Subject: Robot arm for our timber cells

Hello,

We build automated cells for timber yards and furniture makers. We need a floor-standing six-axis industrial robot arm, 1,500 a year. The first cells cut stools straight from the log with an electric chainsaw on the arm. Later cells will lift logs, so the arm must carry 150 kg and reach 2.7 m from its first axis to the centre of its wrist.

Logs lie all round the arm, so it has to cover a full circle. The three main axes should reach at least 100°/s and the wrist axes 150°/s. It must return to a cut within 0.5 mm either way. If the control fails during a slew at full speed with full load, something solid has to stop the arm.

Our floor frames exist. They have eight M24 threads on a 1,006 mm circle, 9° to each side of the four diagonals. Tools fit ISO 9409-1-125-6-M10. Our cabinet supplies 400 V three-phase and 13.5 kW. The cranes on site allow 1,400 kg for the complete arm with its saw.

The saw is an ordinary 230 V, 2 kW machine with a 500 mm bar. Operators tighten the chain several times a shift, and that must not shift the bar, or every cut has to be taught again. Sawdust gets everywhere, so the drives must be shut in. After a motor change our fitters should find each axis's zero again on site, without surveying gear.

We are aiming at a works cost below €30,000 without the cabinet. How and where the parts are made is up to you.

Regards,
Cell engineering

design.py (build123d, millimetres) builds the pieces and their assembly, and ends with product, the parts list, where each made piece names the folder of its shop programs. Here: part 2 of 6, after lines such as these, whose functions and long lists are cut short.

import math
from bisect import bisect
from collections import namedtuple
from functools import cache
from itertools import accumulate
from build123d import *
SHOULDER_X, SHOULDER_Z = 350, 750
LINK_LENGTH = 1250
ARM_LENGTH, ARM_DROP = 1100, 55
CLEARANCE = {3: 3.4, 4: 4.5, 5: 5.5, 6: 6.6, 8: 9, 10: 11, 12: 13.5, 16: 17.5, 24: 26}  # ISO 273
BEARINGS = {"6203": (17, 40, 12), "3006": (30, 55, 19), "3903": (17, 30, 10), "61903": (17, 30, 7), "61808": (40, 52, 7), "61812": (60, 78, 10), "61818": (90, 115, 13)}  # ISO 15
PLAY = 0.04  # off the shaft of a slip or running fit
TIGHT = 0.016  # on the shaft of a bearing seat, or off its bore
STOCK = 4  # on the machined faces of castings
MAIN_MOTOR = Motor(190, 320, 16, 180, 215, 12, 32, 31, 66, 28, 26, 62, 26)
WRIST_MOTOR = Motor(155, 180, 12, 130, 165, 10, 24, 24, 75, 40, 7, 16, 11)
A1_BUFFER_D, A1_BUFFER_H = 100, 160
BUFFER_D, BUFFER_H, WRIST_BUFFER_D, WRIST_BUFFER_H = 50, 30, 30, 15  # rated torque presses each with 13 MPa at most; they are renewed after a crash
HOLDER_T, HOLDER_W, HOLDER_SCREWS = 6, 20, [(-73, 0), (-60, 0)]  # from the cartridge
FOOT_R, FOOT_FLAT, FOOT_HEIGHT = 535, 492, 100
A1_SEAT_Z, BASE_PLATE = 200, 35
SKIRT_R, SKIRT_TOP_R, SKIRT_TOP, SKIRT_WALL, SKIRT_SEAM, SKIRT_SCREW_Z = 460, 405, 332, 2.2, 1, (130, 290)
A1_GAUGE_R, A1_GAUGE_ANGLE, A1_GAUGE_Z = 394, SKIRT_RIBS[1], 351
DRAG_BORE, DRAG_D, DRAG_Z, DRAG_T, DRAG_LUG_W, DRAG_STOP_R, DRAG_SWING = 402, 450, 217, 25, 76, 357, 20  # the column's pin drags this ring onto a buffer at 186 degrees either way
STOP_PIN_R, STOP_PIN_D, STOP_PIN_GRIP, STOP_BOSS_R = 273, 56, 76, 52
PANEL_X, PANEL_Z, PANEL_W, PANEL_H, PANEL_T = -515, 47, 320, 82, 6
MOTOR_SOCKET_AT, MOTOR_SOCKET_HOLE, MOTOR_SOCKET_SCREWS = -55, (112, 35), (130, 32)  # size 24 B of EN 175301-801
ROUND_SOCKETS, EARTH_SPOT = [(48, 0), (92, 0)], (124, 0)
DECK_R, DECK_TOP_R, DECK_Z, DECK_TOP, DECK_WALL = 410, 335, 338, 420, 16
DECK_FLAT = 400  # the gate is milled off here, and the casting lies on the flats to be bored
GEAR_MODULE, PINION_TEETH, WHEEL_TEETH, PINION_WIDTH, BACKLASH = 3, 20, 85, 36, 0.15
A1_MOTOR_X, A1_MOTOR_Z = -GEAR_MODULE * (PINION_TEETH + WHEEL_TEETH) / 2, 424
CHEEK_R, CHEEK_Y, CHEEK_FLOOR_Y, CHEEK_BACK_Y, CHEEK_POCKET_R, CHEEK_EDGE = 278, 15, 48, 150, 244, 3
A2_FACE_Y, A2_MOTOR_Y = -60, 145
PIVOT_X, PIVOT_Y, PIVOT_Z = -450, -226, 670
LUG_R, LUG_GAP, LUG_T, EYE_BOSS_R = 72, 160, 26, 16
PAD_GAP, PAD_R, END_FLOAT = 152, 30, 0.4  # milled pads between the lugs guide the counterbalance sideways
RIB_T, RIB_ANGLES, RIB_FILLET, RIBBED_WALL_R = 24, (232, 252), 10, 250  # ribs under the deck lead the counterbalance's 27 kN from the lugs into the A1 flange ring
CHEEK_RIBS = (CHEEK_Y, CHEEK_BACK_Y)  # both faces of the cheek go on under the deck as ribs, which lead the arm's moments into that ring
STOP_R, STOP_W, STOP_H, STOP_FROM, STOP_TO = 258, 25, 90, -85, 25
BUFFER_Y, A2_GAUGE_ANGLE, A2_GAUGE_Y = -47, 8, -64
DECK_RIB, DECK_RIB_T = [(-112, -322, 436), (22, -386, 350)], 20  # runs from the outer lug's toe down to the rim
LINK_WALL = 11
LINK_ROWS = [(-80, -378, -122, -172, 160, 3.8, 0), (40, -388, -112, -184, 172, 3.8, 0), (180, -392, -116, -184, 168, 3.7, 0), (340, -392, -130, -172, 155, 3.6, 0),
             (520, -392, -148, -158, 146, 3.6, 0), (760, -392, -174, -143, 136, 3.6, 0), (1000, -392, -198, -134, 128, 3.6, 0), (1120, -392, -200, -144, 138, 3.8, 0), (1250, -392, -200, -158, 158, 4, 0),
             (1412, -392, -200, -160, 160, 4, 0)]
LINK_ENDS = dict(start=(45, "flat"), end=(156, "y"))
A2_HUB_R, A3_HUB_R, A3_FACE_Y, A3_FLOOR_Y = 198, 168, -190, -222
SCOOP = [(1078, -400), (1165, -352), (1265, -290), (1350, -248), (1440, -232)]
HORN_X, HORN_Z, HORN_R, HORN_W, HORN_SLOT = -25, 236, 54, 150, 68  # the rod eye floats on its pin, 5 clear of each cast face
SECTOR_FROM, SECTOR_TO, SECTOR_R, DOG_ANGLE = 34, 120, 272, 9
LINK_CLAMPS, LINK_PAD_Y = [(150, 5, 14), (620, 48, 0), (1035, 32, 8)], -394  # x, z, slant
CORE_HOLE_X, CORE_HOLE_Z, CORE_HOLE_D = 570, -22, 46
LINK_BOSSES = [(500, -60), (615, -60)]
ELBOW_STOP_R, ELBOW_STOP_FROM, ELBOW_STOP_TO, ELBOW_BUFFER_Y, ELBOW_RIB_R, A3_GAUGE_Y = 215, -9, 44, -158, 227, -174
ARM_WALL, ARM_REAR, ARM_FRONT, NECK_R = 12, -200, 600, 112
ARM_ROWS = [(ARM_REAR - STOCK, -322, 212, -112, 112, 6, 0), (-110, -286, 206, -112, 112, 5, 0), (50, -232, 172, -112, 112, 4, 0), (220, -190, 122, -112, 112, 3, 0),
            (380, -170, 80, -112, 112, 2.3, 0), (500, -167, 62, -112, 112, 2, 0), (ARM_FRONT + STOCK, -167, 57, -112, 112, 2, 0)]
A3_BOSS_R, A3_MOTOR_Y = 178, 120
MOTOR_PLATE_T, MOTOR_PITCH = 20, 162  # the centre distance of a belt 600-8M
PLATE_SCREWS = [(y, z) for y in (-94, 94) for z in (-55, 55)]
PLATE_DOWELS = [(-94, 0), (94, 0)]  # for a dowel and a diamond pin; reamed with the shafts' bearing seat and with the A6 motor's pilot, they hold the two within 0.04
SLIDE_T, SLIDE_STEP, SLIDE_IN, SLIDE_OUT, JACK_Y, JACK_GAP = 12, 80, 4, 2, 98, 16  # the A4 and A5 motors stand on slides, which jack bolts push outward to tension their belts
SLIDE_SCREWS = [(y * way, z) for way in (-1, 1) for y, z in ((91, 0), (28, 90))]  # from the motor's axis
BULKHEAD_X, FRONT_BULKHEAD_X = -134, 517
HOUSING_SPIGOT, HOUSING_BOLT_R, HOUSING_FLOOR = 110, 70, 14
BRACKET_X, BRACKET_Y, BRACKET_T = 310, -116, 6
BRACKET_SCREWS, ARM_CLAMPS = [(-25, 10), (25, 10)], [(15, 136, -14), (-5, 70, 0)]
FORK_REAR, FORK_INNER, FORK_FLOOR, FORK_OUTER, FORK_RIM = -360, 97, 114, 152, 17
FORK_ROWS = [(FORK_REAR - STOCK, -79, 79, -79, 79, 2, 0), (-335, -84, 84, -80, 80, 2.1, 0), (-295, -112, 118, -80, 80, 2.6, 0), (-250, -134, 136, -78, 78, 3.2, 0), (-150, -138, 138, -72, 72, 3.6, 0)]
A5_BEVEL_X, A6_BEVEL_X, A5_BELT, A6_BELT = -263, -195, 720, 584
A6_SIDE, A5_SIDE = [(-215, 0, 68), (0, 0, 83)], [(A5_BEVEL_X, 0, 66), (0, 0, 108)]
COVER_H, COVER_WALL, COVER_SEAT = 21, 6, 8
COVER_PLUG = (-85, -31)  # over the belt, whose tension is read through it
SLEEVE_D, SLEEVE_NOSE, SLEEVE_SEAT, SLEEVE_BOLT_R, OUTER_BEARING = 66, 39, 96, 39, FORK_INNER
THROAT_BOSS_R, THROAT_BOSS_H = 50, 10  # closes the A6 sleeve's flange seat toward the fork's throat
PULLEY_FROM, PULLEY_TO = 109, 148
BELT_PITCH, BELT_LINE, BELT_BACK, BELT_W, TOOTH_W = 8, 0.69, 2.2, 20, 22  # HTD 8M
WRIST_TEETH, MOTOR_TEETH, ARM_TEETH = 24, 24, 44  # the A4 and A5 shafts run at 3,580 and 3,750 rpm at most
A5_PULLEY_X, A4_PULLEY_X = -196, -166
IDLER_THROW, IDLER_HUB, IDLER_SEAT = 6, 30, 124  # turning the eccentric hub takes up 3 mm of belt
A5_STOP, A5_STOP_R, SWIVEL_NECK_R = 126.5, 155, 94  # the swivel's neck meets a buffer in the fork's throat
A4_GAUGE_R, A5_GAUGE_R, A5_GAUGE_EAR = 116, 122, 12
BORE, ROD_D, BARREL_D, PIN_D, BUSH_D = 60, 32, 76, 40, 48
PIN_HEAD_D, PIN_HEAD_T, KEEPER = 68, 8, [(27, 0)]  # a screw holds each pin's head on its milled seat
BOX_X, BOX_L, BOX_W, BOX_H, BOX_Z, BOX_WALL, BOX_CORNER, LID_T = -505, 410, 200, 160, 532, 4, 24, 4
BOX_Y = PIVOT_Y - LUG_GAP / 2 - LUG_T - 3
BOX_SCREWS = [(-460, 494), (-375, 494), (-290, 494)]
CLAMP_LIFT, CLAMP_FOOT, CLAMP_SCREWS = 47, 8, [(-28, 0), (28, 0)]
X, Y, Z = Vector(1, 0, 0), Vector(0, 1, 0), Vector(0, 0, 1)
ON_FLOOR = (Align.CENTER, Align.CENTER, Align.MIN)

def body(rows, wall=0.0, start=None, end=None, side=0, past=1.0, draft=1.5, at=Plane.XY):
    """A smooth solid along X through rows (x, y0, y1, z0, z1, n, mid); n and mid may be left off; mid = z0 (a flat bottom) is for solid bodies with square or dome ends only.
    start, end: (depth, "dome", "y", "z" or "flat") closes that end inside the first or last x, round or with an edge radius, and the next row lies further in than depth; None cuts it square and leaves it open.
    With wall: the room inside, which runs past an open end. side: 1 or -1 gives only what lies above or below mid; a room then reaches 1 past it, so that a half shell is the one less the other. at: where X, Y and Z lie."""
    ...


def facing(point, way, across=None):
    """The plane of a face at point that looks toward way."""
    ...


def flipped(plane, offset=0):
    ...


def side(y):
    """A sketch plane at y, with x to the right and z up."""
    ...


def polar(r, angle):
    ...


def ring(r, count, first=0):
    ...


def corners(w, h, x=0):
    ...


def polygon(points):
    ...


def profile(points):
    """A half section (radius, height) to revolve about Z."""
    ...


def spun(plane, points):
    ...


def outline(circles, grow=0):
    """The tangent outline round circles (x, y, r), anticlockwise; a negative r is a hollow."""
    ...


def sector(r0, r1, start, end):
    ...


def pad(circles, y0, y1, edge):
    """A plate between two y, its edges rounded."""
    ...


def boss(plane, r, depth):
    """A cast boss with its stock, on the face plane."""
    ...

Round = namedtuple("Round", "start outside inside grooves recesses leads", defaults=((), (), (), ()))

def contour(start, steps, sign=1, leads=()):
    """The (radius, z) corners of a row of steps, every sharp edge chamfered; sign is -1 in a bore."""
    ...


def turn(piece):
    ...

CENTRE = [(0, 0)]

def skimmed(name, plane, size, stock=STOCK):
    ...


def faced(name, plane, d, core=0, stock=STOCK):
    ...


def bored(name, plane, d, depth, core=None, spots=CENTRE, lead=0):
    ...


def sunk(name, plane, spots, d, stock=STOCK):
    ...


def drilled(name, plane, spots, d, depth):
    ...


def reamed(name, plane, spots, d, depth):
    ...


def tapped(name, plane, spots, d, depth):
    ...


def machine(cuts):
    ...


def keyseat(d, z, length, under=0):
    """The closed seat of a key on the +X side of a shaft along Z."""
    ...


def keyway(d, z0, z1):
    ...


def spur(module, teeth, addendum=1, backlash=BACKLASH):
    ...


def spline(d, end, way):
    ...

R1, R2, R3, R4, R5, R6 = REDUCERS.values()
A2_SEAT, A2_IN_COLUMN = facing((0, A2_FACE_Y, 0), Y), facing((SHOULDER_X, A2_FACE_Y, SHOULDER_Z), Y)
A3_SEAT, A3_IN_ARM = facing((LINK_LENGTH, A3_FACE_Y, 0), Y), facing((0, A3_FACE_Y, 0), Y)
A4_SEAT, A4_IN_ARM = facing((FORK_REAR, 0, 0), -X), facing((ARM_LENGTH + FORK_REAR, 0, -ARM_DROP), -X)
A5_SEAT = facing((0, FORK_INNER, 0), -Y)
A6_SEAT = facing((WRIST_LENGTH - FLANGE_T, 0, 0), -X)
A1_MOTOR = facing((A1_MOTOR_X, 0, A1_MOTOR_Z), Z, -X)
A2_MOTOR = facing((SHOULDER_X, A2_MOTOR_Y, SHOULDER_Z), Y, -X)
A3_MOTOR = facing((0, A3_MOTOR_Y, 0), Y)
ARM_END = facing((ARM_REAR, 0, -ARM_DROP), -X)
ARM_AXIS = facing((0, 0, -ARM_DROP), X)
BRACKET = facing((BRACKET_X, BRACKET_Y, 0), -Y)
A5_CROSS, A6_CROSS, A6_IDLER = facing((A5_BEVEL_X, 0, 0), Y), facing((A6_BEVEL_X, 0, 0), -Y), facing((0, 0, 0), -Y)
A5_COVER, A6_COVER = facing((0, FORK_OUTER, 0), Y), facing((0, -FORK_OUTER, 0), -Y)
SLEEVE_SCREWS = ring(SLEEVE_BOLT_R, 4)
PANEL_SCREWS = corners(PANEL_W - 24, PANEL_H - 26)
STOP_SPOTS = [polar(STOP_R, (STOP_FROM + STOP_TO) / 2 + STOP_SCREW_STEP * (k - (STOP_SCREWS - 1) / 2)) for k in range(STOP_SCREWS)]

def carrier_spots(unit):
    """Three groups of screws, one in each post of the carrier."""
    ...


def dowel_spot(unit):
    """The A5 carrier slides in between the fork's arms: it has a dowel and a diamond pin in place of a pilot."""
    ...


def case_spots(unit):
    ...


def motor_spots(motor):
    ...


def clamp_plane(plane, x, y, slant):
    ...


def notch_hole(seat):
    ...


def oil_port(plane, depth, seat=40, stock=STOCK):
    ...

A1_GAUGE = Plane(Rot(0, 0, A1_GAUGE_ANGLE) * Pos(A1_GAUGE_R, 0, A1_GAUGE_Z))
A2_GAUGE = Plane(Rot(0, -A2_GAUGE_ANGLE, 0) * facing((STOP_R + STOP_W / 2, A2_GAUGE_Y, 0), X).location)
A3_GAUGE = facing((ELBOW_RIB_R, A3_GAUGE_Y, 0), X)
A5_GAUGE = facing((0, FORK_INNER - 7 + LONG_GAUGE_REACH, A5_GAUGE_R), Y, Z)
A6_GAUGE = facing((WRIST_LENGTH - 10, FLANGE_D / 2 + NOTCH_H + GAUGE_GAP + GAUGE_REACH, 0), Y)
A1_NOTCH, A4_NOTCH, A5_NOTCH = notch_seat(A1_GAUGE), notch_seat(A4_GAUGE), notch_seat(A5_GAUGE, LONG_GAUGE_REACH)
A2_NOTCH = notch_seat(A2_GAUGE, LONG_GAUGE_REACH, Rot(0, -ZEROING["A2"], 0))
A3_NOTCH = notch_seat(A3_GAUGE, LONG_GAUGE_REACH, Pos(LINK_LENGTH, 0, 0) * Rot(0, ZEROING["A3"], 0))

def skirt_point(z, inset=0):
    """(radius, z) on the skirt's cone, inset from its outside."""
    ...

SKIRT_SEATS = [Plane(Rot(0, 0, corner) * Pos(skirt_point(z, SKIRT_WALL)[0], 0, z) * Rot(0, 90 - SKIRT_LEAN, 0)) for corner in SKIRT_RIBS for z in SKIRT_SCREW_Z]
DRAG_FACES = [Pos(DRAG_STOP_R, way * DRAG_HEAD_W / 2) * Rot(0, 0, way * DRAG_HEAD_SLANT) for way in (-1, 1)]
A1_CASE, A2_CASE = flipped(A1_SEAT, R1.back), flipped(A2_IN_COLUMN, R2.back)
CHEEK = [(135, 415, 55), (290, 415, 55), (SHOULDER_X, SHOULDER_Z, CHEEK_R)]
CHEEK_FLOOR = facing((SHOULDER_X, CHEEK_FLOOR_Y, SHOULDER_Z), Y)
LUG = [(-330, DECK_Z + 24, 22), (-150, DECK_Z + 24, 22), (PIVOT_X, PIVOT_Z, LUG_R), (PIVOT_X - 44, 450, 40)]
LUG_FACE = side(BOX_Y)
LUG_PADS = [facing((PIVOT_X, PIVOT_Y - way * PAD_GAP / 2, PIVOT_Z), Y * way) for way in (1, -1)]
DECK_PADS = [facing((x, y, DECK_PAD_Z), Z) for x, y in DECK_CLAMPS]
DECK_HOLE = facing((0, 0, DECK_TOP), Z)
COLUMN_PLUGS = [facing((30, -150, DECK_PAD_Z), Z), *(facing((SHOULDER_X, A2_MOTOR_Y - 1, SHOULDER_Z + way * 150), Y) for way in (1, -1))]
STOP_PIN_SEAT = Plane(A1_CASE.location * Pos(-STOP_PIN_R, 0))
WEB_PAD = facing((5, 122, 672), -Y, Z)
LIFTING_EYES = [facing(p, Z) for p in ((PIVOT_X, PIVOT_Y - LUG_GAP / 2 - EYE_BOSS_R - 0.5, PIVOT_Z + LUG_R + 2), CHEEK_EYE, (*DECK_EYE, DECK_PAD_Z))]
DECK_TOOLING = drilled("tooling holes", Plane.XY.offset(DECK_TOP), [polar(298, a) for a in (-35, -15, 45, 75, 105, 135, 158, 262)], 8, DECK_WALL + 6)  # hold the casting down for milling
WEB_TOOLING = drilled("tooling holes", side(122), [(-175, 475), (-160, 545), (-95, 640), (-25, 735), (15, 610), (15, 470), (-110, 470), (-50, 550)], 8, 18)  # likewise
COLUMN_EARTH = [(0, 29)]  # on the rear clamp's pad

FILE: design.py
COLUMN_CUTS = [
    faced("A1 case face", A1_CASE, R1.flange + 46, R1.body - 10),
    bored("A1 case pilot", A1_CASE, R1.body, 20),
    tapped("A1 case screws", A1_CASE, case_spots(R1), R1.case_bolt, 24),
    skimmed("A1 motor face", A1_MOTOR, (MAIN_MOTOR.side + 10, MAIN_MOTOR.side + 10)),
    bored("A1 motor pilot", A1_MOTOR, MAIN_MOTOR.pilot, 6),
    bored("seal seat", DECK_HOLE, 110, 12, 94),
    tapped("A1 motor screws", A1_MOTOR, motor_spots(MAIN_MOTOR), MAIN_MOTOR.bolt, 22),
    faced("A2 case face", A2_CASE, 2 * CHEEK_R + 4, R2.body - 10),
    bored("A2 case pilot", A2_CASE, R2.body, 44),
    drilled("A2 case screws", CHEEK_FLOOR, case_spots(R2), CLEARANCE[R2.case_bolt], CHEEK_FLOOR_Y - CHEEK_Y + 1),
    sunk("seats of the A2 case screws", CHEEK_FLOOR, case_spots(R2), 28),
    tapped("stop arc screws", A2_CASE, STOP_SPOTS, 12, 23),
    faced("A2 motor face", A2_MOTOR, 280, MAIN_MOTOR.pilot - 10),
    bored("A2 motor pilot", A2_MOTOR, MAIN_MOTOR.pilot, 6),
    tapped("A2 motor screws", A2_MOTOR, motor_spots(MAIN_MOTOR), MAIN_MOTOR.bolt, 22),
    faced("seat of the pivot pin's head", facing((PIVOT_X, BOX_Y, PIVOT_Z), -Y), 90),
    reamed("pivot pin", LUG_FACE, [(PIVOT_X, PIVOT_Z)], PIN_D, LUG_GAP + 2 * LUG_T + 5),
    tapped("keeper screw", facing((PIVOT_X, BOX_Y, PIVOT_Z), -Y), KEEPER, 6, 14),
    *(tapped("lifting eye", p, CENTRE, 16, 27) for p in LIFTING_EYES),
    faced("stop pin seat", STOP_PIN_SEAT, 2 * STOP_BOSS_R + 4, STOP_PIN_D - 2 * STOCK),
    bored("stop pin", STOP_PIN_SEAT, STOP_PIN_D, STOP_PIN_GRIP + 2),
    tapped("conduit clamp screws", WEB_PAD, CLAMP_SCREWS, 6, 11),
    sunk("box pads", LUG_FACE, BOX_SCREWS, 40),
    tapped("box screws", LUG_FACE, BOX_SCREWS, 8, 16),
    *(cut for p in DECK_PADS for cut in (faced("clamp pad", p, 92), tapped("clamp screws", p, CLAMP_SCREWS, 6, 11))),
    tapped("earth screw", DECK_PADS[0], COLUMN_EARTH, 6, 14),
    *(cut for p in COLUMN_PLUGS for cut in (sunk("oil plug seat", p, CENTRE, 40), tapped("oil plug", p, CENTRE, 18, 22))),
    *(drilled("oil way", p, CENTRE, 12, 52) for p in COLUMN_PLUGS[1:]),
    sunk("cartridge seat", A1_GAUGE, CENTRE, 24, 14),
    tapped("zeroing cartridge", A1_GAUGE, CENTRE, 8, A1_GAUGE_Z - DECK_Z + 3),
]


def eye_bosses():
    return [spun(p, [(0, 0), (EYE_BOSS_R, 0), (EYE_BOSS_R, -36), (10, -42), (0, -42)]) for p in LIFTING_EYES]


@cache
def deck_pockets():
    """The plan of the hollows under the deck. The cheek and both lugs go on below it, and ribs tie the lugs and the stop pin's boss to a thicker stretch of the ring wall."""
    with BuildSketch() as plan:
        Circle(DECK_R + 60)
        Circle(R1.body / 2 + 34, mode=Mode.SUBTRACT)
        add(sector(R1.body / 2, RIBBED_WALL_R, 180, RIB_ANGLES[-1]), mode=Mode.SUBTRACT)
        with Locations((-STOP_PIN_R, 0)):
            Circle(STOP_BOSS_R, mode=Mode.SUBTRACT)
        for angle in (180, *RIB_ANGLES):
            Rectangle(2 * DECK_R, RIB_T, angle, align=(Align.MIN, Align.CENTER), mode=Mode.SUBTRACT)
        with Locations(*[(-105, PIVOT_Y + way * (LUG_GAP + LUG_T) / 2) for way in (1, -1)]):
            Rectangle(DECK_R, LUG_T + 4, align=(Align.MAX, Align.CENTER), mode=Mode.SUBTRACT)
        with Locations(*[(0, y) for y in CHEEK_RIBS]):
            Rectangle(2 * DECK_R, RIB_T, align=(Align.MIN, Align.CENTER), mode=Mode.SUBTRACT)
    return [face.fillet_2d(RIB_FILLET + 2, face.vertices()) for face in plan.faces() if face.distance_to((0, 0, 0)) < STOP_PIN_R]


def deck_ribs():
    """What stands of them below the deck's rim."""
    with BuildPart() as ribs:
        foot, r = A1_CASE.origin.Z - STOCK, R1.flange / 2
        revolve(profile([(r - 10, foot), (r + 12, foot), (DECK_R - 45, DECK_Z + 1), (r - 10, DECK_Z + 1)]), Axis.Z)
        extrude(deck_pockets(), DECK_TOP, Z, mode=Mode.SUBTRACT)
        add(spun(STOP_PIN_SEAT, [(0, STOCK), (STOP_BOSS_R, STOCK), (STOP_BOSS_R, -50), (0, -50)]))
    return ribs.part


def deck_hollow():
    with BuildPart() as hollow:
        extrude(deck_pockets(), DECK_TOP - DECK_WALL, Z)
        fillet(hollow.edges().group_by(Axis.Z)[-1], RIB_FILLET)
        inner = R1.flange / 2 + 8
        revolve(profile([(inner, DECK_Z - 10), (DECK_R - 24, DECK_Z - 10), (DECK_R - 24, DECK_Z + 6), (DECK_R - 44, DECK_Z + 14), (DECK_TOP_R - 20, DECK_TOP), (inner - 20, DECK_TOP),
                         (inner - 20, DECK_Z + 22), (inner, DECK_Z + 2)]), Axis.Z, mode=Mode.INTERSECT)
    return hollow.part


@cache
def column_skin():
    with BuildPart() as skin:
        foot = A1_CASE.origin.Z - STOCK
        half = profile([(0, foot), (R1.flange / 2 + 2, foot), (R1.flange / 2 + 5, DECK_Z), (DECK_R, DECK_Z), (DECK_R - 1, DECK_Z + 16), (DECK_R - 32, DECK_Z + 26), (DECK_TOP_R, DECK_TOP), (0, DECK_TOP)])
        revolve(half.fillet_2d(10, [v for v in half.vertices() if v.X > 1 and v.Z > DECK_Z + 1]), Axis.Z)
        for way in (1, -1):
            flat = [(way * y, z) for y, z in ((DECK_FLAT + STOCK, DECK_Z - 1), (DECK_R + 5, DECK_Z - 1), (DECK_R + 5, DECK_Z + 30), (DECK_FLAT + STOCK - 1, DECK_Z + 30))]
            extrude(Plane.YZ * polygon(flat), 120, both=True, mode=Mode.SUBTRACT)
        with Locations((70, DECK_FLAT - 24, DECK_Z + 16)):
            Box(16, 48, 96, align=ON_FLOOR)  # anchors the A2 cables
        with Locations((BOX_SCREWS[1][0], 40 - DECK_FLAT, BOX_Z - BOX_H / 2 - 13)):
            Box(170, 80, 12, align=ON_FLOOR)  # the ledge under the converter box
        cheek = loft([side(y) * outline(CHEEK, grow) for y, grow in ((CHEEK_Y - STOCK, -4), (55, 0), (105, -5), (CHEEK_BACK_Y, -20))], mode=Mode.PRIVATE)
        add(cheek.fillet(CHEEK_EDGE, cheek.edges().filter_by(Plane.XZ)))
        fillet(skin.edges(Select.NEW), RIB_FILLET)  # the cheek's foot blends into the deck
        add(pad([(-300, 400, 20), (130, 400, 20), (200, 930, 50)], 122, 138, 6))  # the web behind the A1 motor
        half_width = LUG_GAP / 2 + LUG_T
        bracket = pad(LUG, PIVOT_Y - half_width, PIVOT_Y + half_width, 8)
        gap = outline([(PIVOT_Y + y, z, 14) for y, z in ((14 - LUG_GAP / 2, DECK_TOP + 24), (LUG_GAP / 2 - 14, DECK_TOP + 24), (LUG_GAP / 2 - 14, 800), (14 - LUG_GAP / 2, 800))])
        add(bracket - Solid.extrude(Plane.YZ * gap, X * -600))
        extrude(A1_MOTOR.offset(-6) * outline([(x, y, 16) for x, y in corners(MAIN_MOTOR.side - 28, MAIN_MOTOR.side - 28)]), STOCK + 6, taper=5)
        for plane, r in (*((p, 40) for p in DECK_PADS), (facing((PIVOT_X, BOX_Y, PIVOT_Z), -Y), 40)):
            add(boss(plane, r, 10))
        for x, z in BOX_SCREWS:
            add(boss(facing((x, BOX_Y, z), -Y), 16, 8))
        add(boss(COLUMN_PLUGS[0], 17, 10))
        add([boss(p, PAD_R, 10) for p in LUG_PADS])
        add(deck_ribs())
        head, toe = (Vector(p) for p in DECK_RIB)
        run = Vector(toe.X - head.X, toe.Y - head.Y)
        rib = pad([(0, toe.Z, 9), (run.length, toe.Z, 9), (0, head.Z, 9)], -DECK_RIB_T / 2, DECK_RIB_T / 2, 6)
        add(facing((head.X, head.Y, 0), Z, run.normalized()) * rib)
        add(eye_bosses())
    return skin.part


@cache
def column_room():
    with BuildPart() as room:
        # the ribbed pocket round the A2 motor
        pocket = outline([(150, 462, 35), (290, 462, 35), (SHOULDER_X, SHOULDER_Z, CHEEK_POCKET_R)])
        extrude(side(CHEEK_FLOOR_Y + 2) * pocket, 125, Y)
        fillet(room.edges().group_by(Axis.Y)[0], 6)
        axis = facing((SHOULDER_X, 0, SHOULDER_Z), Y)
        add(spun(axis, [(0, 40), (201, 40), (198, 80), (134, A2_MOTOR_Y + STOCK), (0, A2_MOTOR_Y + STOCK)]), mode=Mode.SUBTRACT)
        with Locations(axis.offset(40)), PolarLocations(200, 6):
            Box(130, 14, 92, align=ON_FLOOR, mode=Mode.SUBTRACT)
        add([boss(p, 17, 55) for p in COLUMN_PLUGS[1:]], mode=Mode.SUBTRACT)
        # the oil rooms of A2 and A1, and the hollow under the deck
        bore, neck = R2.body / 2 - STOCK, MAIN_MOTOR.pilot / 2 - STOCK
        add(spun(axis, [(0, -5), (bore, -5), (bore, 72), (142, 114), (neck, 114), (neck, 160), (0, 160)]))
        bore, roof = R1.body / 2 - STOCK, DECK_TOP - DECK_WALL
        revolve(profile([(0, 270), (bore, 270), (bore, 330), (bore + 18, 350), (bore + 18, roof - 8), (bore + 10, roof), (48, roof), (48, 445), (0, 445)]), Axis.Z)
        add(deck_hollow())
        add(Solid.make_cylinder(STOP_PIN_D / 2 - STOCK, STOP_PIN_GRIP + 34, flipped(STOP_PIN_SEAT, 10)))
        add([spun(Plane(A1_MOTOR.location * Pos(x, y)), [(0, 0), (16, 0), (14, -32), (0, -32)]) for x, y in motor_spots(MAIN_MOTOR)], mode=Mode.SUBTRACT)
        add(spun(A1_MOTOR, [(0, 20), (neck, 20), (neck, -10), (48, -14), (48, -30), (0, -30)]))
        add(eye_bosses()[2], mode=Mode.SUBTRACT)
        # the bracket is hollow below its floor
        add(pad([(-330, DECK_Z, 12), (-280, DECK_Z, 12), (-280, roof - 14, 12), (-470, roof - 2, 12)], PIVOT_Y - LUG_GAP / 2 + 4, PIVOT_Y + LUG_GAP / 2 - 4, 8))
    return room.part


def make_rotating_column():
    with BuildPart() as column:
        add(column_skin())
        add(column_room(), mode=Mode.SUBTRACT)
        machine(faced("lug pad", p, 2 * PAD_R + 8) for p in LUG_PADS)
        machine([DECK_TOOLING, WEB_TOOLING, *COLUMN_CUTS, *(skimmed("flat", facing((0, way * DECK_FLAT, DECK_Z + 10), Y * way), (200, 40), 12) for way in (1, -1))])
    return column.part


# ================================================================ link arm
LINK_PADS = [clamp_plane(side(LINK_PAD_Y), *clamp) for clamp in LINK_CLAMPS]
A3_FLOOR = facing((LINK_LENGTH, A3_FLOOR_Y, 0), -Y)
HORN_FACE = facing((HORN_X, PIVOT_Y - HORN_W / 2 + 6, HORN_Z), -Y)
HOSE_MOUTH = facing((LINK_ROWS[0][0], -255, 0), -X)
LINK_TOOLING = [drilled("tooling holes", A2_SEAT.offset(2), [polar(SECTOR_R - 9, -a) for a in (56, 109)], 8, 26),
                drilled("tooling holes", A3_SEAT.offset(STOCK), [polar(134, a) for a in (-150, -25, 25, 150)], 8, 42)]  # hold the casting down for milling
LINK_EARTH = [(-R3.bolt_r, 0)]  # in the elbow's hollow
LINK_CUTS = [
    bored("A2 carrier seat", A2_SEAT.offset(STOCK), R2.carrier, STOCK, 120),
    tapped("A2 carrier screws", A2_SEAT, carrier_spots(R2), R2.bolt, 33),
    reamed("A2 carrier dowel", A2_SEAT, dowel_spot(R2), 8, 11),
    bored("A3 carrier seat", A3_SEAT.offset(STOCK), R3.carrier, STOCK, 90),
    drilled("A3 carrier screws", A3_SEAT, carrier_spots(R3), CLEARANCE[R3.bolt], A3_FACE_Y - A3_FLOOR_Y + 3),
    reamed("A3 carrier dowel", A3_SEAT, dowel_spot(R3), 8, 11),
    sunk("seats of the A3 carrier screws and the earth screw", A3_FLOOR, carrier_spots(R3) + LINK_EARTH, 25.5),
    tapped("earth screw", A3_FLOOR, LINK_EARTH, 6, 14),
    faced("seat of the eye pin's head", HORN_FACE, 72, stock=6),
    reamed("eye pin", HORN_FACE, CENTRE, PIN_D, HORN_W - 4),
    tapped("keeper screw", HORN_FACE, KEEPER, 6, 14),
    notch_hole(A2_NOTCH),
    notch_hole(A3_NOTCH),
    *(cut for p in LINK_PADS for cut in (faced("clamp pad", p, 92), tapped("clamp screws", p, CLAMP_SCREWS, 6, 17))),
]

@cache
def link_skin():
    with BuildPart() as skin:
        add(body(LINK_ROWS, **LINK_ENDS))
        add(spun(A2_SEAT, [(0, STOCK), (A2_HUB_R - 6, STOCK), (A2_HUB_R, -2), (A2_HUB_R, -52), (A2_HUB_R - 14, -80), (120, -132), (0, -132)]))
        add(spun(A3_SEAT, [(0, STOCK), (A3_HUB_R - 6, STOCK), (A3_HUB_R, -2), (A3_HUB_R, -34), (A3_HUB_R - 30, -100), (0, -100)]))
        horn = [(-20, 110, 30), (340, 105, 25), (310, 560, -410), (HORN_X, HORN_Z, HORN_R)]
        add(pad(horn, PIVOT_Y - HORN_W / 2, PIVOT_Y + HORN_W / 2, 14))
        add([boss(p, 40, 12) for p in LINK_PADS])
        add([boss(facing((x, LINK_PAD_Y + 5, z), -Y), 15, 6) for x, z in LINK_BOSSES])
        extrude(side(A2_FACE_Y + 2) * sector(A2_HUB_R - 20, SECTOR_R, SECTOR_FROM + DOG_ANGLE / 2, SECTOR_TO - DOG_ANGLE / 2), 24, -Y)
        for start in (SECTOR_FROM, SECTOR_TO - DOG_ANGLE):  # the sector's dogs meet the A2 buffers
            extrude(side(BUFFER_Y + BUFFER_D / 2) * sector(STOP_R - BUFFER_D / 2 - 8, STOP_R + BUFFER_D / 2 + 1, start, start + DOG_ANGLE), 62, -Y)
        peg = sector(ELBOW_STOP_R - BUFFER_D / 2 + 2, ELBOW_STOP_R + BUFFER_D / 2, 175, 185)
        extrude(Pos(LINK_LENGTH, 0, 0) * (side(ELBOW_BUFFER_Y + BUFFER_D / 2 - 1) * peg), 70, -Y)  # meets the A3 buffers
        for seat, length, depth in ((A2_NOTCH, 34, 32), (A3_NOTCH, 48, 20)):  # lugs for the notched pins
            extrude(seat * outline([(x, y, 4) for x, y in corners(length - 8, 16, 10 - length / 2)]), depth, -seat.z_dir)
        add(pad([(LINK_LENGTH - ELBOW_STOP_R, 0, 42), (LINK_LENGTH - A3_HUB_R + 15, 0, 52)], -208, A3_FACE_Y + 3, 4))  # ties that peg to the hub
    return skin.part


@cache
def link_room():
    with BuildPart() as room:
        add(body(LINK_ROWS, LINK_WALL, **LINK_ENDS))
        add(spun(A3_FLOOR, [(0, 2), (190, 2), (230, -30), (0, -30)]), mode=Mode.SUBTRACT)
        add(spun(A2_SEAT, [(0, 20), (62, 20), (62, -34), (A2_HUB_R - 22, -34), (A2_HUB_R - 16, -48), (A2_HUB_R - 27, -71), (114, -117), (0, -117)]))
        add(spun(A3_SEAT, [(0, 20), (46, 20), (46, -60), (0, -60)]))
        add(Solid.make_cylinder(CORE_HOLE_D / 2, 50, facing((CORE_HOLE_X, LINK_PAD_Y - 12, CORE_HOLE_Z), Y)))
        lip = Edge.make_spline([Vector(p) for p in SCOOP])
        rest = Wire.make_polygon([SCOOP[-1], (SCOOP[-1][0], -410), (SCOOP[0][0], -410), SCOOP[0]], close=False)
        extrude(Face(Wire([lip, *rest.edges()])), 175, both=True)
        extrude(side(LINK_PAD_Y - 10) * outline([(SCOOP[0][0] + 71, z, 46) for z in (-50, 50)]), 42, Y)  # blunts the scoop's lip
        with Locations((100, PIVOT_Y, HORN_Z + 12)):
            Box(420, HORN_SLOT, 140)  # the rod eye's slot
        extrude(HOSE_MOUTH.offset(15) * outline([(0, -30, 55), (0, 30, 55)]), 60, X)  # the harness enters here
    return room.part


def make_link_arm():
    with BuildPart() as link:
        add(link_skin())
        add(link_room(), mode=Mode.SUBTRACT)
        machine([*LINK_TOOLING, *LINK_CUTS])
    return link.part


# ================================================================ forearm
A3_CASE = flipped(A3_IN_ARM, R3.back)
ARM_NOSE = ARM_AXIS.offset(ARM_FRONT)
BULKHEAD = facing((BULKHEAD_X, 0, -ARM_DROP), -X)
FRONT_BULKHEAD = ARM_AXIS.offset(FRONT_BULKHEAD_X)
RETAINER_SCREWS = ring(49, 4, 45)
SLIDES = [Rot(0, 0, angle) * Pos(0, MOTOR_PITCH) for angle in (180, 0)]
SLIDE_SPOTS = [tuple((slide * Pos(*spot)).position)[:2] for slide in SLIDES for spot in SLIDE_SCREWS]
ELBOW_BUFFERS = [facing(side(ELBOW_BUFFER_Y).from_local_coords(polar(ELBOW_STOP_R, a)), Vector(-way * polar(1, a)[1], 0, way * polar(1, a)[0]), Y) for a, way in ((ELBOW_STOP_FROM, -1), (ELBOW_STOP_TO, 1))]
ARM_PLUGS = [facing((0, -85, A3_BOSS_R + 14), Z), facing((0, -85, -258), -Z)]  # fill and drain, behind the reducer's case
BELT_PORTS = [facing((x, NECK_R - 3, way * MOTOR_PITCH / 2 - ARM_DROP), Y) for x, way in ((A4_PULLEY_X + 8, 1), (A5_PULLEY_X + 16, -1))]  # for the belt tension meter
ARM_PADS = [facing((x, -BRACKET_Y, z), Y, -X) for x, z in ((BRACKET_X, 10), (-148, 118))]  # clamp the motors' leads
ARM_PLUG_SEATS = [skimmed("oil plug seat", p, (36, 36)) for p in ARM_PLUGS]
FLANK_HOLES = [(-150, -200), (550, -ARM_DROP)]
FLANK_PLUGS = [facing((x, way * (NECK_R - sink), z), Y * way) for (x, z), sink in zip(FLANK_HOLES, (1.4, 0)) for way in (-1, 1)]  # on the cast flanks; they keep dust and water from the belts
FLANK_TOOLING = [drilled("tooling holes", plane, [(x, z * way) for x, z in spots], 8, depth)
                 for plane, way, spots, depth in ((side(-NECK_R), 1, FLANK_HOLES, 30), (flipped(side(NECK_R)), -1, FLANK_HOLES, 30), (side(-16), 1, [(55, -254), (110, -236)], 34))]  # hold the casting down for milling
NOSE_TOOLING = drilled("tooling holes", ARM_NOSE.offset(-9), [polar(91, a) for a in (45, 75, 105, 240, 285, 315)], 8, 24)  # likewise, standing on end; they lie in cored pockets
ARM_CUTS = [
    faced("A3 case face", A3_CASE, R3.flange + 10, R3.body - 10),
    bored("A3 case pilot", A3_CASE, R3.body, 33),
    bored("A3 input seal seat", A3_CASE.offset(-56), 65, 14),
    tapped("A3 case screws", A3_CASE, case_spots(R3), R3.case_bolt, 28),
    faced("hose bracket pad", Plane(BRACKET.location * Pos(0, 10)), 92),
    tapped("hose bracket screws", BRACKET, BRACKET_SCREWS, 8, 13),
    faced("A3 motor face", A3_MOTOR, 280, MAIN_MOTOR.pilot - 10),
    bored("A3 motor pilot", A3_MOTOR, MAIN_MOTOR.pilot, 6),
    tapped("A3 motor screws", A3_MOTOR, motor_spots(MAIN_MOTOR), MAIN_MOTOR.bolt, 22),
    skimmed("motor plate face", ARM_END, (240, 550)),
    tapped("motor plate screws", ARM_END, PLATE_SCREWS + SLIDE_SPOTS, 8, 18),
    reamed("motor plate dowels", ARM_END, PLATE_DOWELS, 8, 11),
    faced("bulkhead face", BULKHEAD, 116, 60),
    bored("A4 shaft bearing seat", BULKHEAD, BEARINGS["61812"][1], BEARINGS["61812"][2], 72),
    bored("A4 shaft's floating seat", FRONT_BULKHEAD, BEARINGS["61812"][1], BEARINGS["61812"][2] + 2, 72),
    tapped("retainer screws", BULKHEAD, RETAINER_SCREWS, 5, 12),
    faced("wrist face", ARM_NOSE, 2 * NECK_R + 10, HOUSING_SPIGOT - 10),
    bored("wrist pilot", ARM_NOSE, HOUSING_SPIGOT, 12),
    tapped("wrist screws", ARM_NOSE, ring(HOUSING_BOLT_R, 12), 12, 24),
    *(cut for p in ARM_PLUGS for cut in (tapped("oil plug", p, CENTRE, 18, 16), drilled("oil way", p, CENTRE, 12, abs(p.origin.Z) - R3.body / 2 + 8))),
    *(cut for p in BELT_PORTS for cut in (sunk("belt port seat", p, CENTRE, 28), tapped("belt port", p, CENTRE, 20, 34))),
    *(cut for p in ARM_PADS for cut in (faced("clamp pad", p, 92), tapped("clamp screws", p, CLAMP_SCREWS, 6, 11))),
    tapped("zeroing cartridge", A3_GAUGE, CENTRE, 8, 11),
    drilled("feeler", A3_GAUGE, CENTRE, 5, 32),
    *(tapped("buffer", p, CENTRE, 10, 15) for p in ELBOW_BUFFERS),
]


@cache
def arm_skin():
    with BuildPart() as skin:
        add(body(ARM_ROWS, at=Plane.XZ))
        add(spun(A3_CASE, [(0, STOCK), (A3_BOSS_R, STOCK), (A3_BOSS_R + 2, -40), (150, -80), (0, -80)]))
        add(boss(A3_MOTOR, 130, 40))
        loft([side(y) * outline([(0, 0, r), (x, -30, tip)]) for y, r, x, tip in ((-92, 130, 300, 62), (-116, 105, 230, 20))])  # the elbow's boss runs out along the flank
        add(boss(Plane(BRACKET.location * Pos(0, 10)), 40, 50))
        add([boss(p, 40, 50) for p in ARM_PADS])
        extrude(side(A3_GAUGE_Y - 10) * sector(ELBOW_RIB_R - 28, ELBOW_RIB_R, ELBOW_STOP_FROM, ELBOW_STOP_TO), 94, Y)  # carries the A3 buffers
        extrude(side(-118) * sector(150, ELBOW_STOP_R, ELBOW_STOP_FROM + 2, ELBOW_STOP_TO - 2), 24, Y)
        add(pad([(28, -272, 10), (95, -250, 16), (215, -165, 10), (62, -175, 10)], -16, 16, 7))  # the fin under the elbow
        add([boss(p, 15, 45) for p in ARM_PLUGS])
    return skin.part


@cache
def arm_room():
    with BuildPart() as room:
        add(body(ARM_ROWS, ARM_WALL, at=Plane.XZ))
        with Locations(((ARM_REAR + ARM_FRONT) / 2 - 2, 0, 0)):
            Box(ARM_FRONT - ARM_REAR - 56, 400, 800, mode=Mode.INTERSECT)  # leaves a flange at each end
        with Locations(BULKHEAD.offset(-9)):
            Box(240, 116, 26, mode=Mode.SUBTRACT)
        with Locations(FRONT_BULKHEAD.offset(-9)):
            Box(240, 104, 18, mode=Mode.SUBTRACT)
        add(Solid.make_cylinder(17, 115, flipped(ARM_PLUGS[1])), mode=Mode.SUBTRACT)
        add(spun(A3_CASE, [(0, 0), (A3_BOSS_R - 2, 0), (A3_BOSS_R - 4, -36), (140, -68), (0, -68)]), mode=Mode.SUBTRACT)
        add(spun(A3_MOTOR, [(0, 0), (134, 0), (124, -30), (0, -30)]), mode=Mode.SUBTRACT)
        extrude(ARM_END.offset(20) * outline([(x, y, 50) for x, y in corners(56, 364)]), 50, X)
        add([spun(p, [(0, 10), (36, 10), (36, -30), (0, -30)]) for p in (BULKHEAD, FRONT_BULKHEAD)])
        with Locations(NOSE_TOOLING.plane), Locations(*NOSE_TOOLING.spots):
            Cone(10, 12, 20, align=ON_FLOOR)
        add(spun(ARM_NOSE, [(0, 20), (HOUSING_SPIGOT / 2 - STOCK, 20), (HOUSING_SPIGOT / 2 - STOCK, -40), (0, -40)]))
        add(spun(A3_CASE, [(0, 20), (R3.body / 2 - STOCK, 20), (R3.body / 2 - STOCK, -46), (R3.body / 2 - 14, -56), (28.5, -56), (28.5, -80), (0, -80)]))
        add(spun(A3_MOTOR, [(0, 20), (MAIN_MOTOR.pilot / 2 - STOCK, 20), (MAIN_MOTOR.pilot / 2 - STOCK, -40), (0, -40)]))
    return room.part


def make_forearm():
    with BuildPart() as arm:
        add(arm_skin())
        add(arm_room(), mode=Mode.SUBTRACT)
        machine([*FLANK_TOOLING, NOSE_TOOLING, *ARM_PLUG_SEATS, *ARM_CUTS])
    return arm.part


# ================================================================ wrist castings
def cover_spots(circles):
    """Thirteen screws round the rim of a side cover."""
    (x0, _, r0), (_, _, r1) = circles
    r0, r1 = r0 - 9, r1 - 9
    flank = [(x0 * f, r1 + (r0 - r1) * f) for f in (0.14, 0.41, 0.68, 0.95)]
    half = [polar(r1, 58), *flank, (x0 + polar(r0, 150)[0], polar(r0, 150)[1])]
    return [(r1, 0), *half, *((x, -y) for x, y in half[::-1])]


A5_CASE, A6_CASE = flipped(A5_SEAT, R5.back), flipped(A6_SEAT, R6.back)
A5_FLOOR = facing((0, FORK_FLOOR, 0), Y)
A5_RING_SEAT = facing((0, PULLEY_FROM, 0), Y)
FORK_PLUGS = [facing((-218, 0, 71 * way), Z * way) for way in (1, -1)]
SWIVEL_PLUGS = [facing((0, -8, 110 * way), Z * way) for way in (1, -1)]
FORK_CLIPS = [facing((x, -132, z * way), Z * way, X * way) for x, z, way in ((-200, 69, 1), (0, 82.5, 1), (0, 82.5, -1))]
WRIST_BUFFERS = [Plane(Rot(0, -way * A5_STOP, 0) * facing((A5_STOP_R, 0, way * (SWIVEL_NECK_R + WRIST_BUFFER_H)), Z * -way).location) for way in (1, -1)]


def idler_spot(belt, centres):
    """Where the idler, inside the belt and half way along it, draws it taut."""
    span = (belt - WRIST_TEETH * BELT_PITCH - centres) / 2
    return centres / 2, round(math.sqrt(span**2 - centres**2 / 4), 1)


A5_IDLER_AT, A6_IDLER_AT = idler_spot(A5_BELT, -A5_BEVEL_X), idler_spot(A6_BELT, -A6_BEVEL_X)
IDLER_SEATS = [Plane(cross.location * Pos(x - IDLER_THROW, y, IDLER_SEAT)) for cross, (x, y) in ((A5_CROSS, A5_IDLER_AT), (A6_CROSS, A6_IDLER_AT))]


def holder_pad(gauge):
    return Plane(gauge.location * Pos(sum(x for x, _ in HOLDER_SCREWS) / 2, 0, -HOLDER_T))


def holder_cuts(gauge):
    return [sunk("gauge holder seat", holder_pad(gauge), CENTRE, 44), tapped("gauge holder screws", gauge.offset(-HOLDER_T), HOLDER_SCREWS, 5, 12)]


FORK_TOOLING = [drilled("tooling holes", p.offset(FORK_FLOOR + 2 - FORK_OUTER), corners(44, 90, -98), 8, FORK_FLOOR - FORK_INNER + 3) for p in (A5_COVER, A6_COVER)]  # hold the casting down for milling
FORK_CUTS = [
    skimmed("A5 cover face", Plane(A5_COVER.location * Pos(-112, 0)), (456, 230), 3),
    tapped("A5 cover screws", A5_COVER, cover_spots(A5_SIDE), 6, 15),
    bored("A5 clamp ring seat", A5_FLOOR.offset(2), R5.carrier, FORK_FLOOR + 2 - PULLEY_FROM, BEARINGS["6203"][1] - 2 * STOCK),
    bored("A5 input bearing seat", A5_RING_SEAT, BEARINGS["6203"][1], BEARINGS["6203"][2] + 3),
    drilled("A5 carrier screws", A5_RING_SEAT, carrier_spots(R5), CLEARANCE[R5.bolt], PULLEY_FROM - FORK_INNER + 3),
    reamed("A5 carrier dowel", A5_RING_SEAT, dowel_spot(R5), 8, PULLEY_FROM - FORK_INNER + 3),
    skimmed("A6 cover face", Plane(A6_COVER.location * Pos(-103, 0)), (382, 176), 3),
    tapped("A6 cover screws", A6_COVER, cover_spots(A6_SIDE), 6, 15),
    bored("swivel bearing seat", A6_IDLER.offset(FORK_FLOOR + 2), BEARINGS["61818"][1] - TIGHT, BEARINGS["61818"][2] + 2),
    *(cut for p in (A5_CROSS, A6_CROSS) for cut in (bored("sleeve flange seat", p.offset(FORK_FLOOR + 2), 91, FORK_FLOOR + 2 - SLEEVE_SEAT, SLEEVE_D - 2 * STOCK),
                                                   bored("sleeve seat", p.offset(SLEEVE_SEAT), SLEEVE_D, 59), tapped("sleeve screws", p.offset(SLEEVE_SEAT), SLEEVE_SCREWS, 5, 14))),
    bored("A4 carrier seat", A4_SEAT.offset(STOCK), R4.carrier, STOCK, SLEEVE_D - 2 * STOCK),
    bored("input sleeve collar", A4_SEAT, 75, 6, SLEEVE_D - 2 * STOCK),
    bored("input sleeve seat", A4_SEAT.offset(-6), SLEEVE_D, 54),
    tapped("A4 carrier screws", A4_SEAT, carrier_spots(R4), R4.bolt, 22),
    reamed("A4 carrier dowel", A4_SEAT, dowel_spot(R4), 8, 11),
    *(cut for p in IDLER_SEATS for cut in (sunk("idler seat", p, CENTRE, 44), tapped("idler screw", p, CENTRE, 8, 17))),
    *(cut for p in FORK_PLUGS for cut in oil_port(p, 22, 34, 7)),
    *(cut for p in FORK_CLIPS for cut in (sunk("hose clip seat", p, CENTRE, 22), tapped("hose clip", p, CENTRE, 5, 12))),
    *(tapped("buffer", p, CENTRE, 6, 10) for p in WRIST_BUFFERS),
    sunk("notched pin seat", A4_NOTCH, CENTRE, 22),
    notch_hole(A4_NOTCH),
    sunk("cartridge seat", A5_GAUGE, CENTRE, 26),
    tapped("zeroing cartridge", A5_GAUGE, CENTRE, 8, A5_GAUGE_EAR + 3),
]
FORK_PAD_D, FORK_PAD_STOCK = 140, 2  # where the A5 carrier bears, between the arms
SWIVEL_CUTS = [
    faced("A5 case face", A5_CASE, R5.flange + 6, R5.body - 10, 30),
    bored("A5 case pilot", A5_CASE, R5.body, 22),
    tapped("A5 case screws", A5_CASE, case_spots(R5), R5.case_bolt, 17),
    faced("sleeve face", A6_IDLER.offset(SLEEVE_SEAT), 110, 50),
    bored("sleeve seat", A6_IDLER.offset(SLEEVE_SEAT), SLEEVE_D, 36),
    tapped("sleeve screws", A6_IDLER.offset(SLEEVE_SEAT), SLEEVE_SCREWS, 5, 14),
    faced("A6 case face", A6_CASE, R6.flange + 12, R6.body - 10),
    bored("A6 case pilot", A6_CASE, R6.body, 23),
    tapped("A6 case screws", A6_CASE, case_spots(R6), R6.case_bolt, 17),
    sunk("notched pin seat", A5_NOTCH, CENTRE, 34),
    notch_hole(A5_NOTCH),
    *holder_cuts(A6_GAUGE),
    *(cut for p in SWIVEL_PLUGS for cut in oil_port(p, 20)),
]


@cache
def fork_skin():
    with BuildPart() as skin:
        add(body(FORK_ROWS, end=(52, "y")))
        for circles, way in ((A5_SIDE, 1), (A6_SIDE, -1)):
            arm = Solid.extrude(side(way * (FORK_INNER + 1)) * outline(circles), Y * way * (FORK_OUTER + 2 - FORK_INNER))
            add(arm.fillet(10, arm.edges().group_by(Axis.Y)[0 if way > 0 else -1]))
        add(spun(A5_SEAT, [(0, FORK_PAD_STOCK), (FORK_PAD_D / 2, FORK_PAD_STOCK), (FORK_PAD_D / 2, -5), (0, -5)]))
        add(boss(A4_NOTCH, 9, 12))
        add(boss(flipped(A6_CROSS, FORK_INNER + STOCK - THROAT_BOSS_H), THROAT_BOSS_R, THROAT_BOSS_H))
        extrude(side(A5_GAUGE.origin.Y - A5_GAUGE_EAR) * outline([(0, A5_GAUGE_R - 28, 20), (0, A5_GAUGE_R, 11)]), A5_GAUGE_EAR + 2, Y)
        add([spun(p, [(0, 0), (WRIST_BUFFER_D / 2 + 3, 0), (WRIST_BUFFER_D / 2 + 12, 25), (0, 25)]) for p in WRIST_BUFFERS], mode=Mode.SUBTRACT)
    return skin.part


@cache
def fork_room():
    with BuildPart() as room:
        for circles, way in ((A5_SIDE, 1), (A6_SIDE, -1)):
            extrude(side(way * (FORK_FLOOR + 2)) * outline(circles, -FORK_RIM), 55, Y * way)
        add([boss(p, 18, 10) for p in IDLER_SEATS], mode=Mode.SUBTRACT)
        add(pad([(A5_BEVEL_X, 0, 58), (A6_BEVEL_X - 14, 0, 52)], -66, 66, 22))
        r = SLEEVE_D / 2 - STOCK
        for plane in (A5_CROSS, A6_CROSS, facing((A5_BEVEL_X, 0, 0), -X)):
            add(spun(plane, [(0, 20), (r, 20), (r, 120), (0, 120)]))
        add(spun(A6_IDLER, [(0, 85), (53, 85), (53, 120), (0, 120)]))
        add(spun(A5_FLOOR, [(0, 10), (16, 10), (16, -30), (0, -30)]))
    return room.part


def make_wrist_fork():
    with BuildPart() as fork:
        add(fork_skin())
        add(fork_room(), mode=Mode.SUBTRACT)
        machine([*FORK_TOOLING, *FORK_CUTS, faced("A5 carrier pad", A5_SEAT, FORK_PAD_D + 4, stock=FORK_PAD_STOCK)])
    return fork.part


@cache
def swivel_skin():
    with BuildPart() as skin:
        top = A5_CASE.origin.Y + STOCK
        bowl = Edge.make_spline([Vector(p) for p in ((109, top), (110, 25), (104, -25), (90, -65), (68, -92))])
        rest = Wire.make_polygon([(68, -92), (50, -93), (48, -SLEEVE_SEAT - STOCK), (0, -SLEEVE_SEAT - STOCK), (0, top), (109, top)], close=False)
        revolve(Rot(0, 180, 0) * Face(Wire([bowl, *rest.edges()])), Axis.Y)
        end = A6_CASE.origin.X + STOCK
        neck = polygon([(30, 0), (30, 60), (85, 66), (135, SWIVEL_NECK_R - 1), (end, SWIVEL_NECK_R), (end, 0)])
        revolve(neck.fillet_2d(40, [v for v in neck.vertices() if 50 < v.X < 140]), Axis.X)
        lug = outline([(x, A5_NOTCH.origin.Y - 21 + y, 4) for x, y in corners(16, 42)])
        extrude(Pos(0, 0, A5_GAUGE_R - 22) * lug, 32, taper=3)
        add(boss(holder_pad(A6_GAUGE), 13, 14))
        add([boss(p, 17, 10) for p in SWIVEL_PLUGS])
    return skin.part


@cache
def swivel_room():
    with BuildPart() as room:
        bore, sleeve = R5.body / 2 - STOCK, SLEEVE_D / 2 - STOCK
        add(spun(facing((0, 0, 0), Y, -X), [(0, 100), (bore, 100), (bore, 42), (97, 28), (93, -20), (78, -60), (66, -68), (sleeve, -68), (sleeve, -115), (0, -115)]))
        bore = R6.body / 2 - STOCK
        add(spun(facing((0, 0, 0), X), [(0, 50), (36, 50), (38, 100), (bore, 128), (bore, 190), (0, 190)]))
    return room.part


def make_swivel_housing():
    with BuildPart() as swivel:
        add(swivel_skin())
        add(swivel_room(), mode=Mode.SUBTRACT)
        machine(SWIVEL_CUTS)
    return swivel.part


def cover_cuts(circles):
    (x0, _, r0), (_, _, r1) = circles
    seat = facing((0, 0, COVER_SEAT), Z)
    return [skimmed("sealing face", facing(((x0 - r0 + r1) / 2, 0, 0), -Z), (r0 + r1 - x0 + 10, 2 * r1 + 10), 3),
            sunk("screw seats", seat, cover_spots(circles), 23, COVER_H - COVER_SEAT),
            drilled("screws", flipped(Plane.XY), cover_spots(circles), CLEARANCE[6], COVER_SEAT + 1),
            tapped("plug", Plane.XY.offset(COVER_H), [COVER_PLUG], 18, COVER_WALL + 3)]


def cover_skin(circles):
    with BuildPart() as skin:
        extrude(Pos(0, 0, -3) * outline(circles), COVER_H + 3, taper=3)
        fillet(skin.edges().group_by(Axis.Z)[-1], 12)
    return skin.part


def cover_room(circles):
    with BuildPart() as room:
        extrude(Pos(0, 0, -6) * outline(circles, -FORK_RIM - 7), COVER_H + 6 - COVER_WALL, taper=8)
        fillet(room.edges().group_by(Axis.Z)[-1], 4)
    return room.part


def make_cover(circles):
    with BuildPart() as cover:
        add(cover_skin(circles))
        add(cover_room(circles), mode=Mode.SUBTRACT)
        machine(cover_cuts(circles))
    return cover.part


def make_a5_cover():
    return make_cover(A5_SIDE)


def make_a6_cover():
    return make_cover(A6_SIDE)


# ================================================================ small pieces of base and column
SKIRT_CUTS = [drilled("screws", p.offset(SKIRT_WALL), CENTRE, 8, SKIRT_WALL + 1) for p in SKIRT_SEATS if p.origin.X > 0]


def make_skirt():
    """One of two halves, which come off sideways."""
    with BuildPart() as skirt:
        revolve(profile([skirt_point(FOOT_HEIGHT), skirt_point(SKIRT_TOP), skirt_point(SKIRT_TOP, SKIRT_WALL), skirt_point(FOOT_HEIGHT, SKIRT_WALL)]).rotate(Axis.Z, -90), Axis.Z, 180)
        split(bisect_by=Plane.YZ.offset(SKIRT_SEAM / 2))
        machine(SKIRT_CUTS)
    return skirt.part


PANEL_TOP = Plane.XY.offset(PANEL_T)
PANEL_CUTS = [tapped("motor socket", PANEL_TOP, corners(*MOTOR_SOCKET_SCREWS, MOTOR_SOCKET_AT), 4, PANEL_T + 2),
              tapped("data and tool sockets", PANEL_TOP, ROUND_SOCKETS, 20, PANEL_T + 3), tapped("earth screw", PANEL_TOP, [EARTH_SPOT], 6, PANEL_T + 2)]


def panel_blank():
    with BuildSketch() as blank:
        RectangleRounded(PANEL_W, PANEL_H, 6)
        with Locations((MOTOR_SOCKET_AT, 0)):
            RectangleRounded(*MOTOR_SOCKET_HOLE, 3, mode=Mode.SUBTRACT)
        with Locations(*PANEL_SCREWS):
            Circle(CLEARANCE[6] / 2, mode=Mode.SUBTRACT)
    return blank.face()


def make_plate(blank, thickness, cuts=()):
    with BuildPart() as plate:
        extrude(blank, thickness, Z)
        machine(cuts)
    return plate.part


def make_connector_panel():
    return make_plate(panel_blank(), PANEL_T, PANEL_CUTS)


def make_round(piece, cuts=(), keys=(), splines=()):
    with BuildPart() as part:
        turn(piece)
        machine(cuts)
        for key in keys:
            keyseat(*key)
        for end in splines:
            spline(*end)
    return part.part

CABLE_TUBE = Round(-BASE_PLATE, [(90.08, 0), (96, 6), (90 - PLAY, A1_MOTOR_Z + 2 - A1_SEAT_Z)], [(78, A1_MOTOR_Z + 2 - A1_SEAT_Z)])


def make_cable_tube():
    return make_round(CABLE_TUBE)


PINION = Round(0, [(GEAR_MODULE * (PINION_TEETH + 2), PINION_WIDTH)], [(MAIN_MOTOR.shaft, PINION_WIDTH)])


def make_a1_pinion():
    with BuildPart() as pinion:
        extrude(spur(GEAR_MODULE, PINION_TEETH), PINION_WIDTH, Z)
        revolve(profile([(0, 0), *contour(0, PINION.inside, -1), (0, PINION_WIDTH)]), Axis.Z, mode=Mode.SUBTRACT)
        keyway(MAIN_MOTOR.shaft, 0, PINION_WIDTH)
    return pinion.part


SHOULDER_BUFFERS = [facing((*polar(STOP_R, a), CHEEK_Y - BUFFER_Y), Vector(polar(way, a + 90)), Z) for a, way in ((STOP_FROM, -1), (STOP_TO, 1))]
ARC_GAUGE = Plane(side(CHEEK_Y).location.inverse() * A2_GAUGE.location)
STOP_CUTS = [drilled("screws", Plane.XY.offset(STOP_H), STOP_SPOTS, CLEARANCE[12], STOP_H + 1), *(tapped("buffer", p, CENTRE, 10, 15) for p in SHOULDER_BUFFERS),
             tapped("zeroing cartridge", ARC_GAUGE, CENTRE, 8, 11), drilled("feeler", ARC_GAUGE, CENTRE, 5, STOP_W + 2)]
STOP_PIN = Round(-STOP_PIN_GRIP, [(STOP_PIN_D + 0.05, 0), (STOP_PIN_D + 4, 6), (STOP_PIN_D, A1_CASE.origin.Z - DRAG_Z)])


def make_stop_pin():
    return make_round(STOP_PIN)


def drag_ring_blank():
    with BuildSketch() as blank:
        Circle(DRAG_D / 2)
        heel, toe = ((DRAG_FACES[1] * Pos(x, 0)).position for x in (-0.3 * A1_BUFFER_D, 0.45 * A1_BUFFER_D))
        flank = [(0, DRAG_LUG_W / 2), (heel.X - 20, DRAG_LUG_W / 2), (heel.X, heel.Y), (toe.X, toe.Y)]
        add(polygon([*((x, -y) for x, y in flank), *flank[::-1]]))
        fillet([v for v in blank.vertices() if abs(v.Y) > 1], 15)
        Circle(DRAG_BORE / 2, mode=Mode.SUBTRACT)
    return blank.face()


def make_drag_ring():
    return make_plate(drag_ring_blank(), DRAG_T)


def make_stop_arc():
    return make_plate(sector(STOP_R - STOP_W / 2, STOP_R + STOP_W / 2, STOP_FROM, STOP_TO), STOP_H, STOP_CUTS)


# ================================================================ the wrist's drive train
PLATE_TOP, SLIDE_TOP = Plane.XY.offset(MOTOR_PLATE_T), Plane.XY.offset(SLIDE_T)
PLATE_H, PLATE_CORNER = ARM_ROWS[0][2] - ARM_ROWS[0][1], 74
PLATE_HOLES = drilled("plate and slide screws", PLATE_TOP, PLATE_SCREWS + SLIDE_SPOTS, CLEARANCE[8], MOTOR_PLATE_T + 0.5)
PLATE_CUTS = [bored("A6 motor pilot", PLATE_TOP, WRIST_MOTOR.pilot, MOTOR_PLATE_T + 0.5, WRIST_MOTOR.pilot - 4),
              tapped("motor screws", PLATE_TOP, motor_spots(WRIST_MOTOR), WRIST_MOTOR.bolt, MOTOR_PLATE_T + 3),
              reamed("dowels", PLATE_TOP, PLATE_DOWELS, 8, MOTOR_PLATE_T + 0.3), PLATE_HOLES, sunk("counterbores", PLATE_TOP.offset(-9), PLATE_SCREWS, 14, 9),
              *(skimmed("slide land", facing((0, way * (SLIDE_STEP + 95), MOTOR_PLATE_T - SLIDE_T), Z), (2 * NECK_R + 4, 190), SLIDE_T) for way in (1, -1))]
JACKS = [facing((way * JACK_Y, SLIDE_STEP + JACK_GAP - MOTOR_PITCH, SLIDE_T / 2), -Y) for way in (1, -1)]
SLIDE_CUTS = [bored("motor pilot", SLIDE_TOP, WRIST_MOTOR.pilot, SLIDE_T + 0.5, WRIST_MOTOR.pilot - 4),
              tapped("motor screws", SLIDE_TOP, motor_spots(WRIST_MOTOR), WRIST_MOTOR.bolt, SLIDE_T + 3), *(tapped("jack bolt", p, CENTRE, 6, 19) for p in JACKS)]
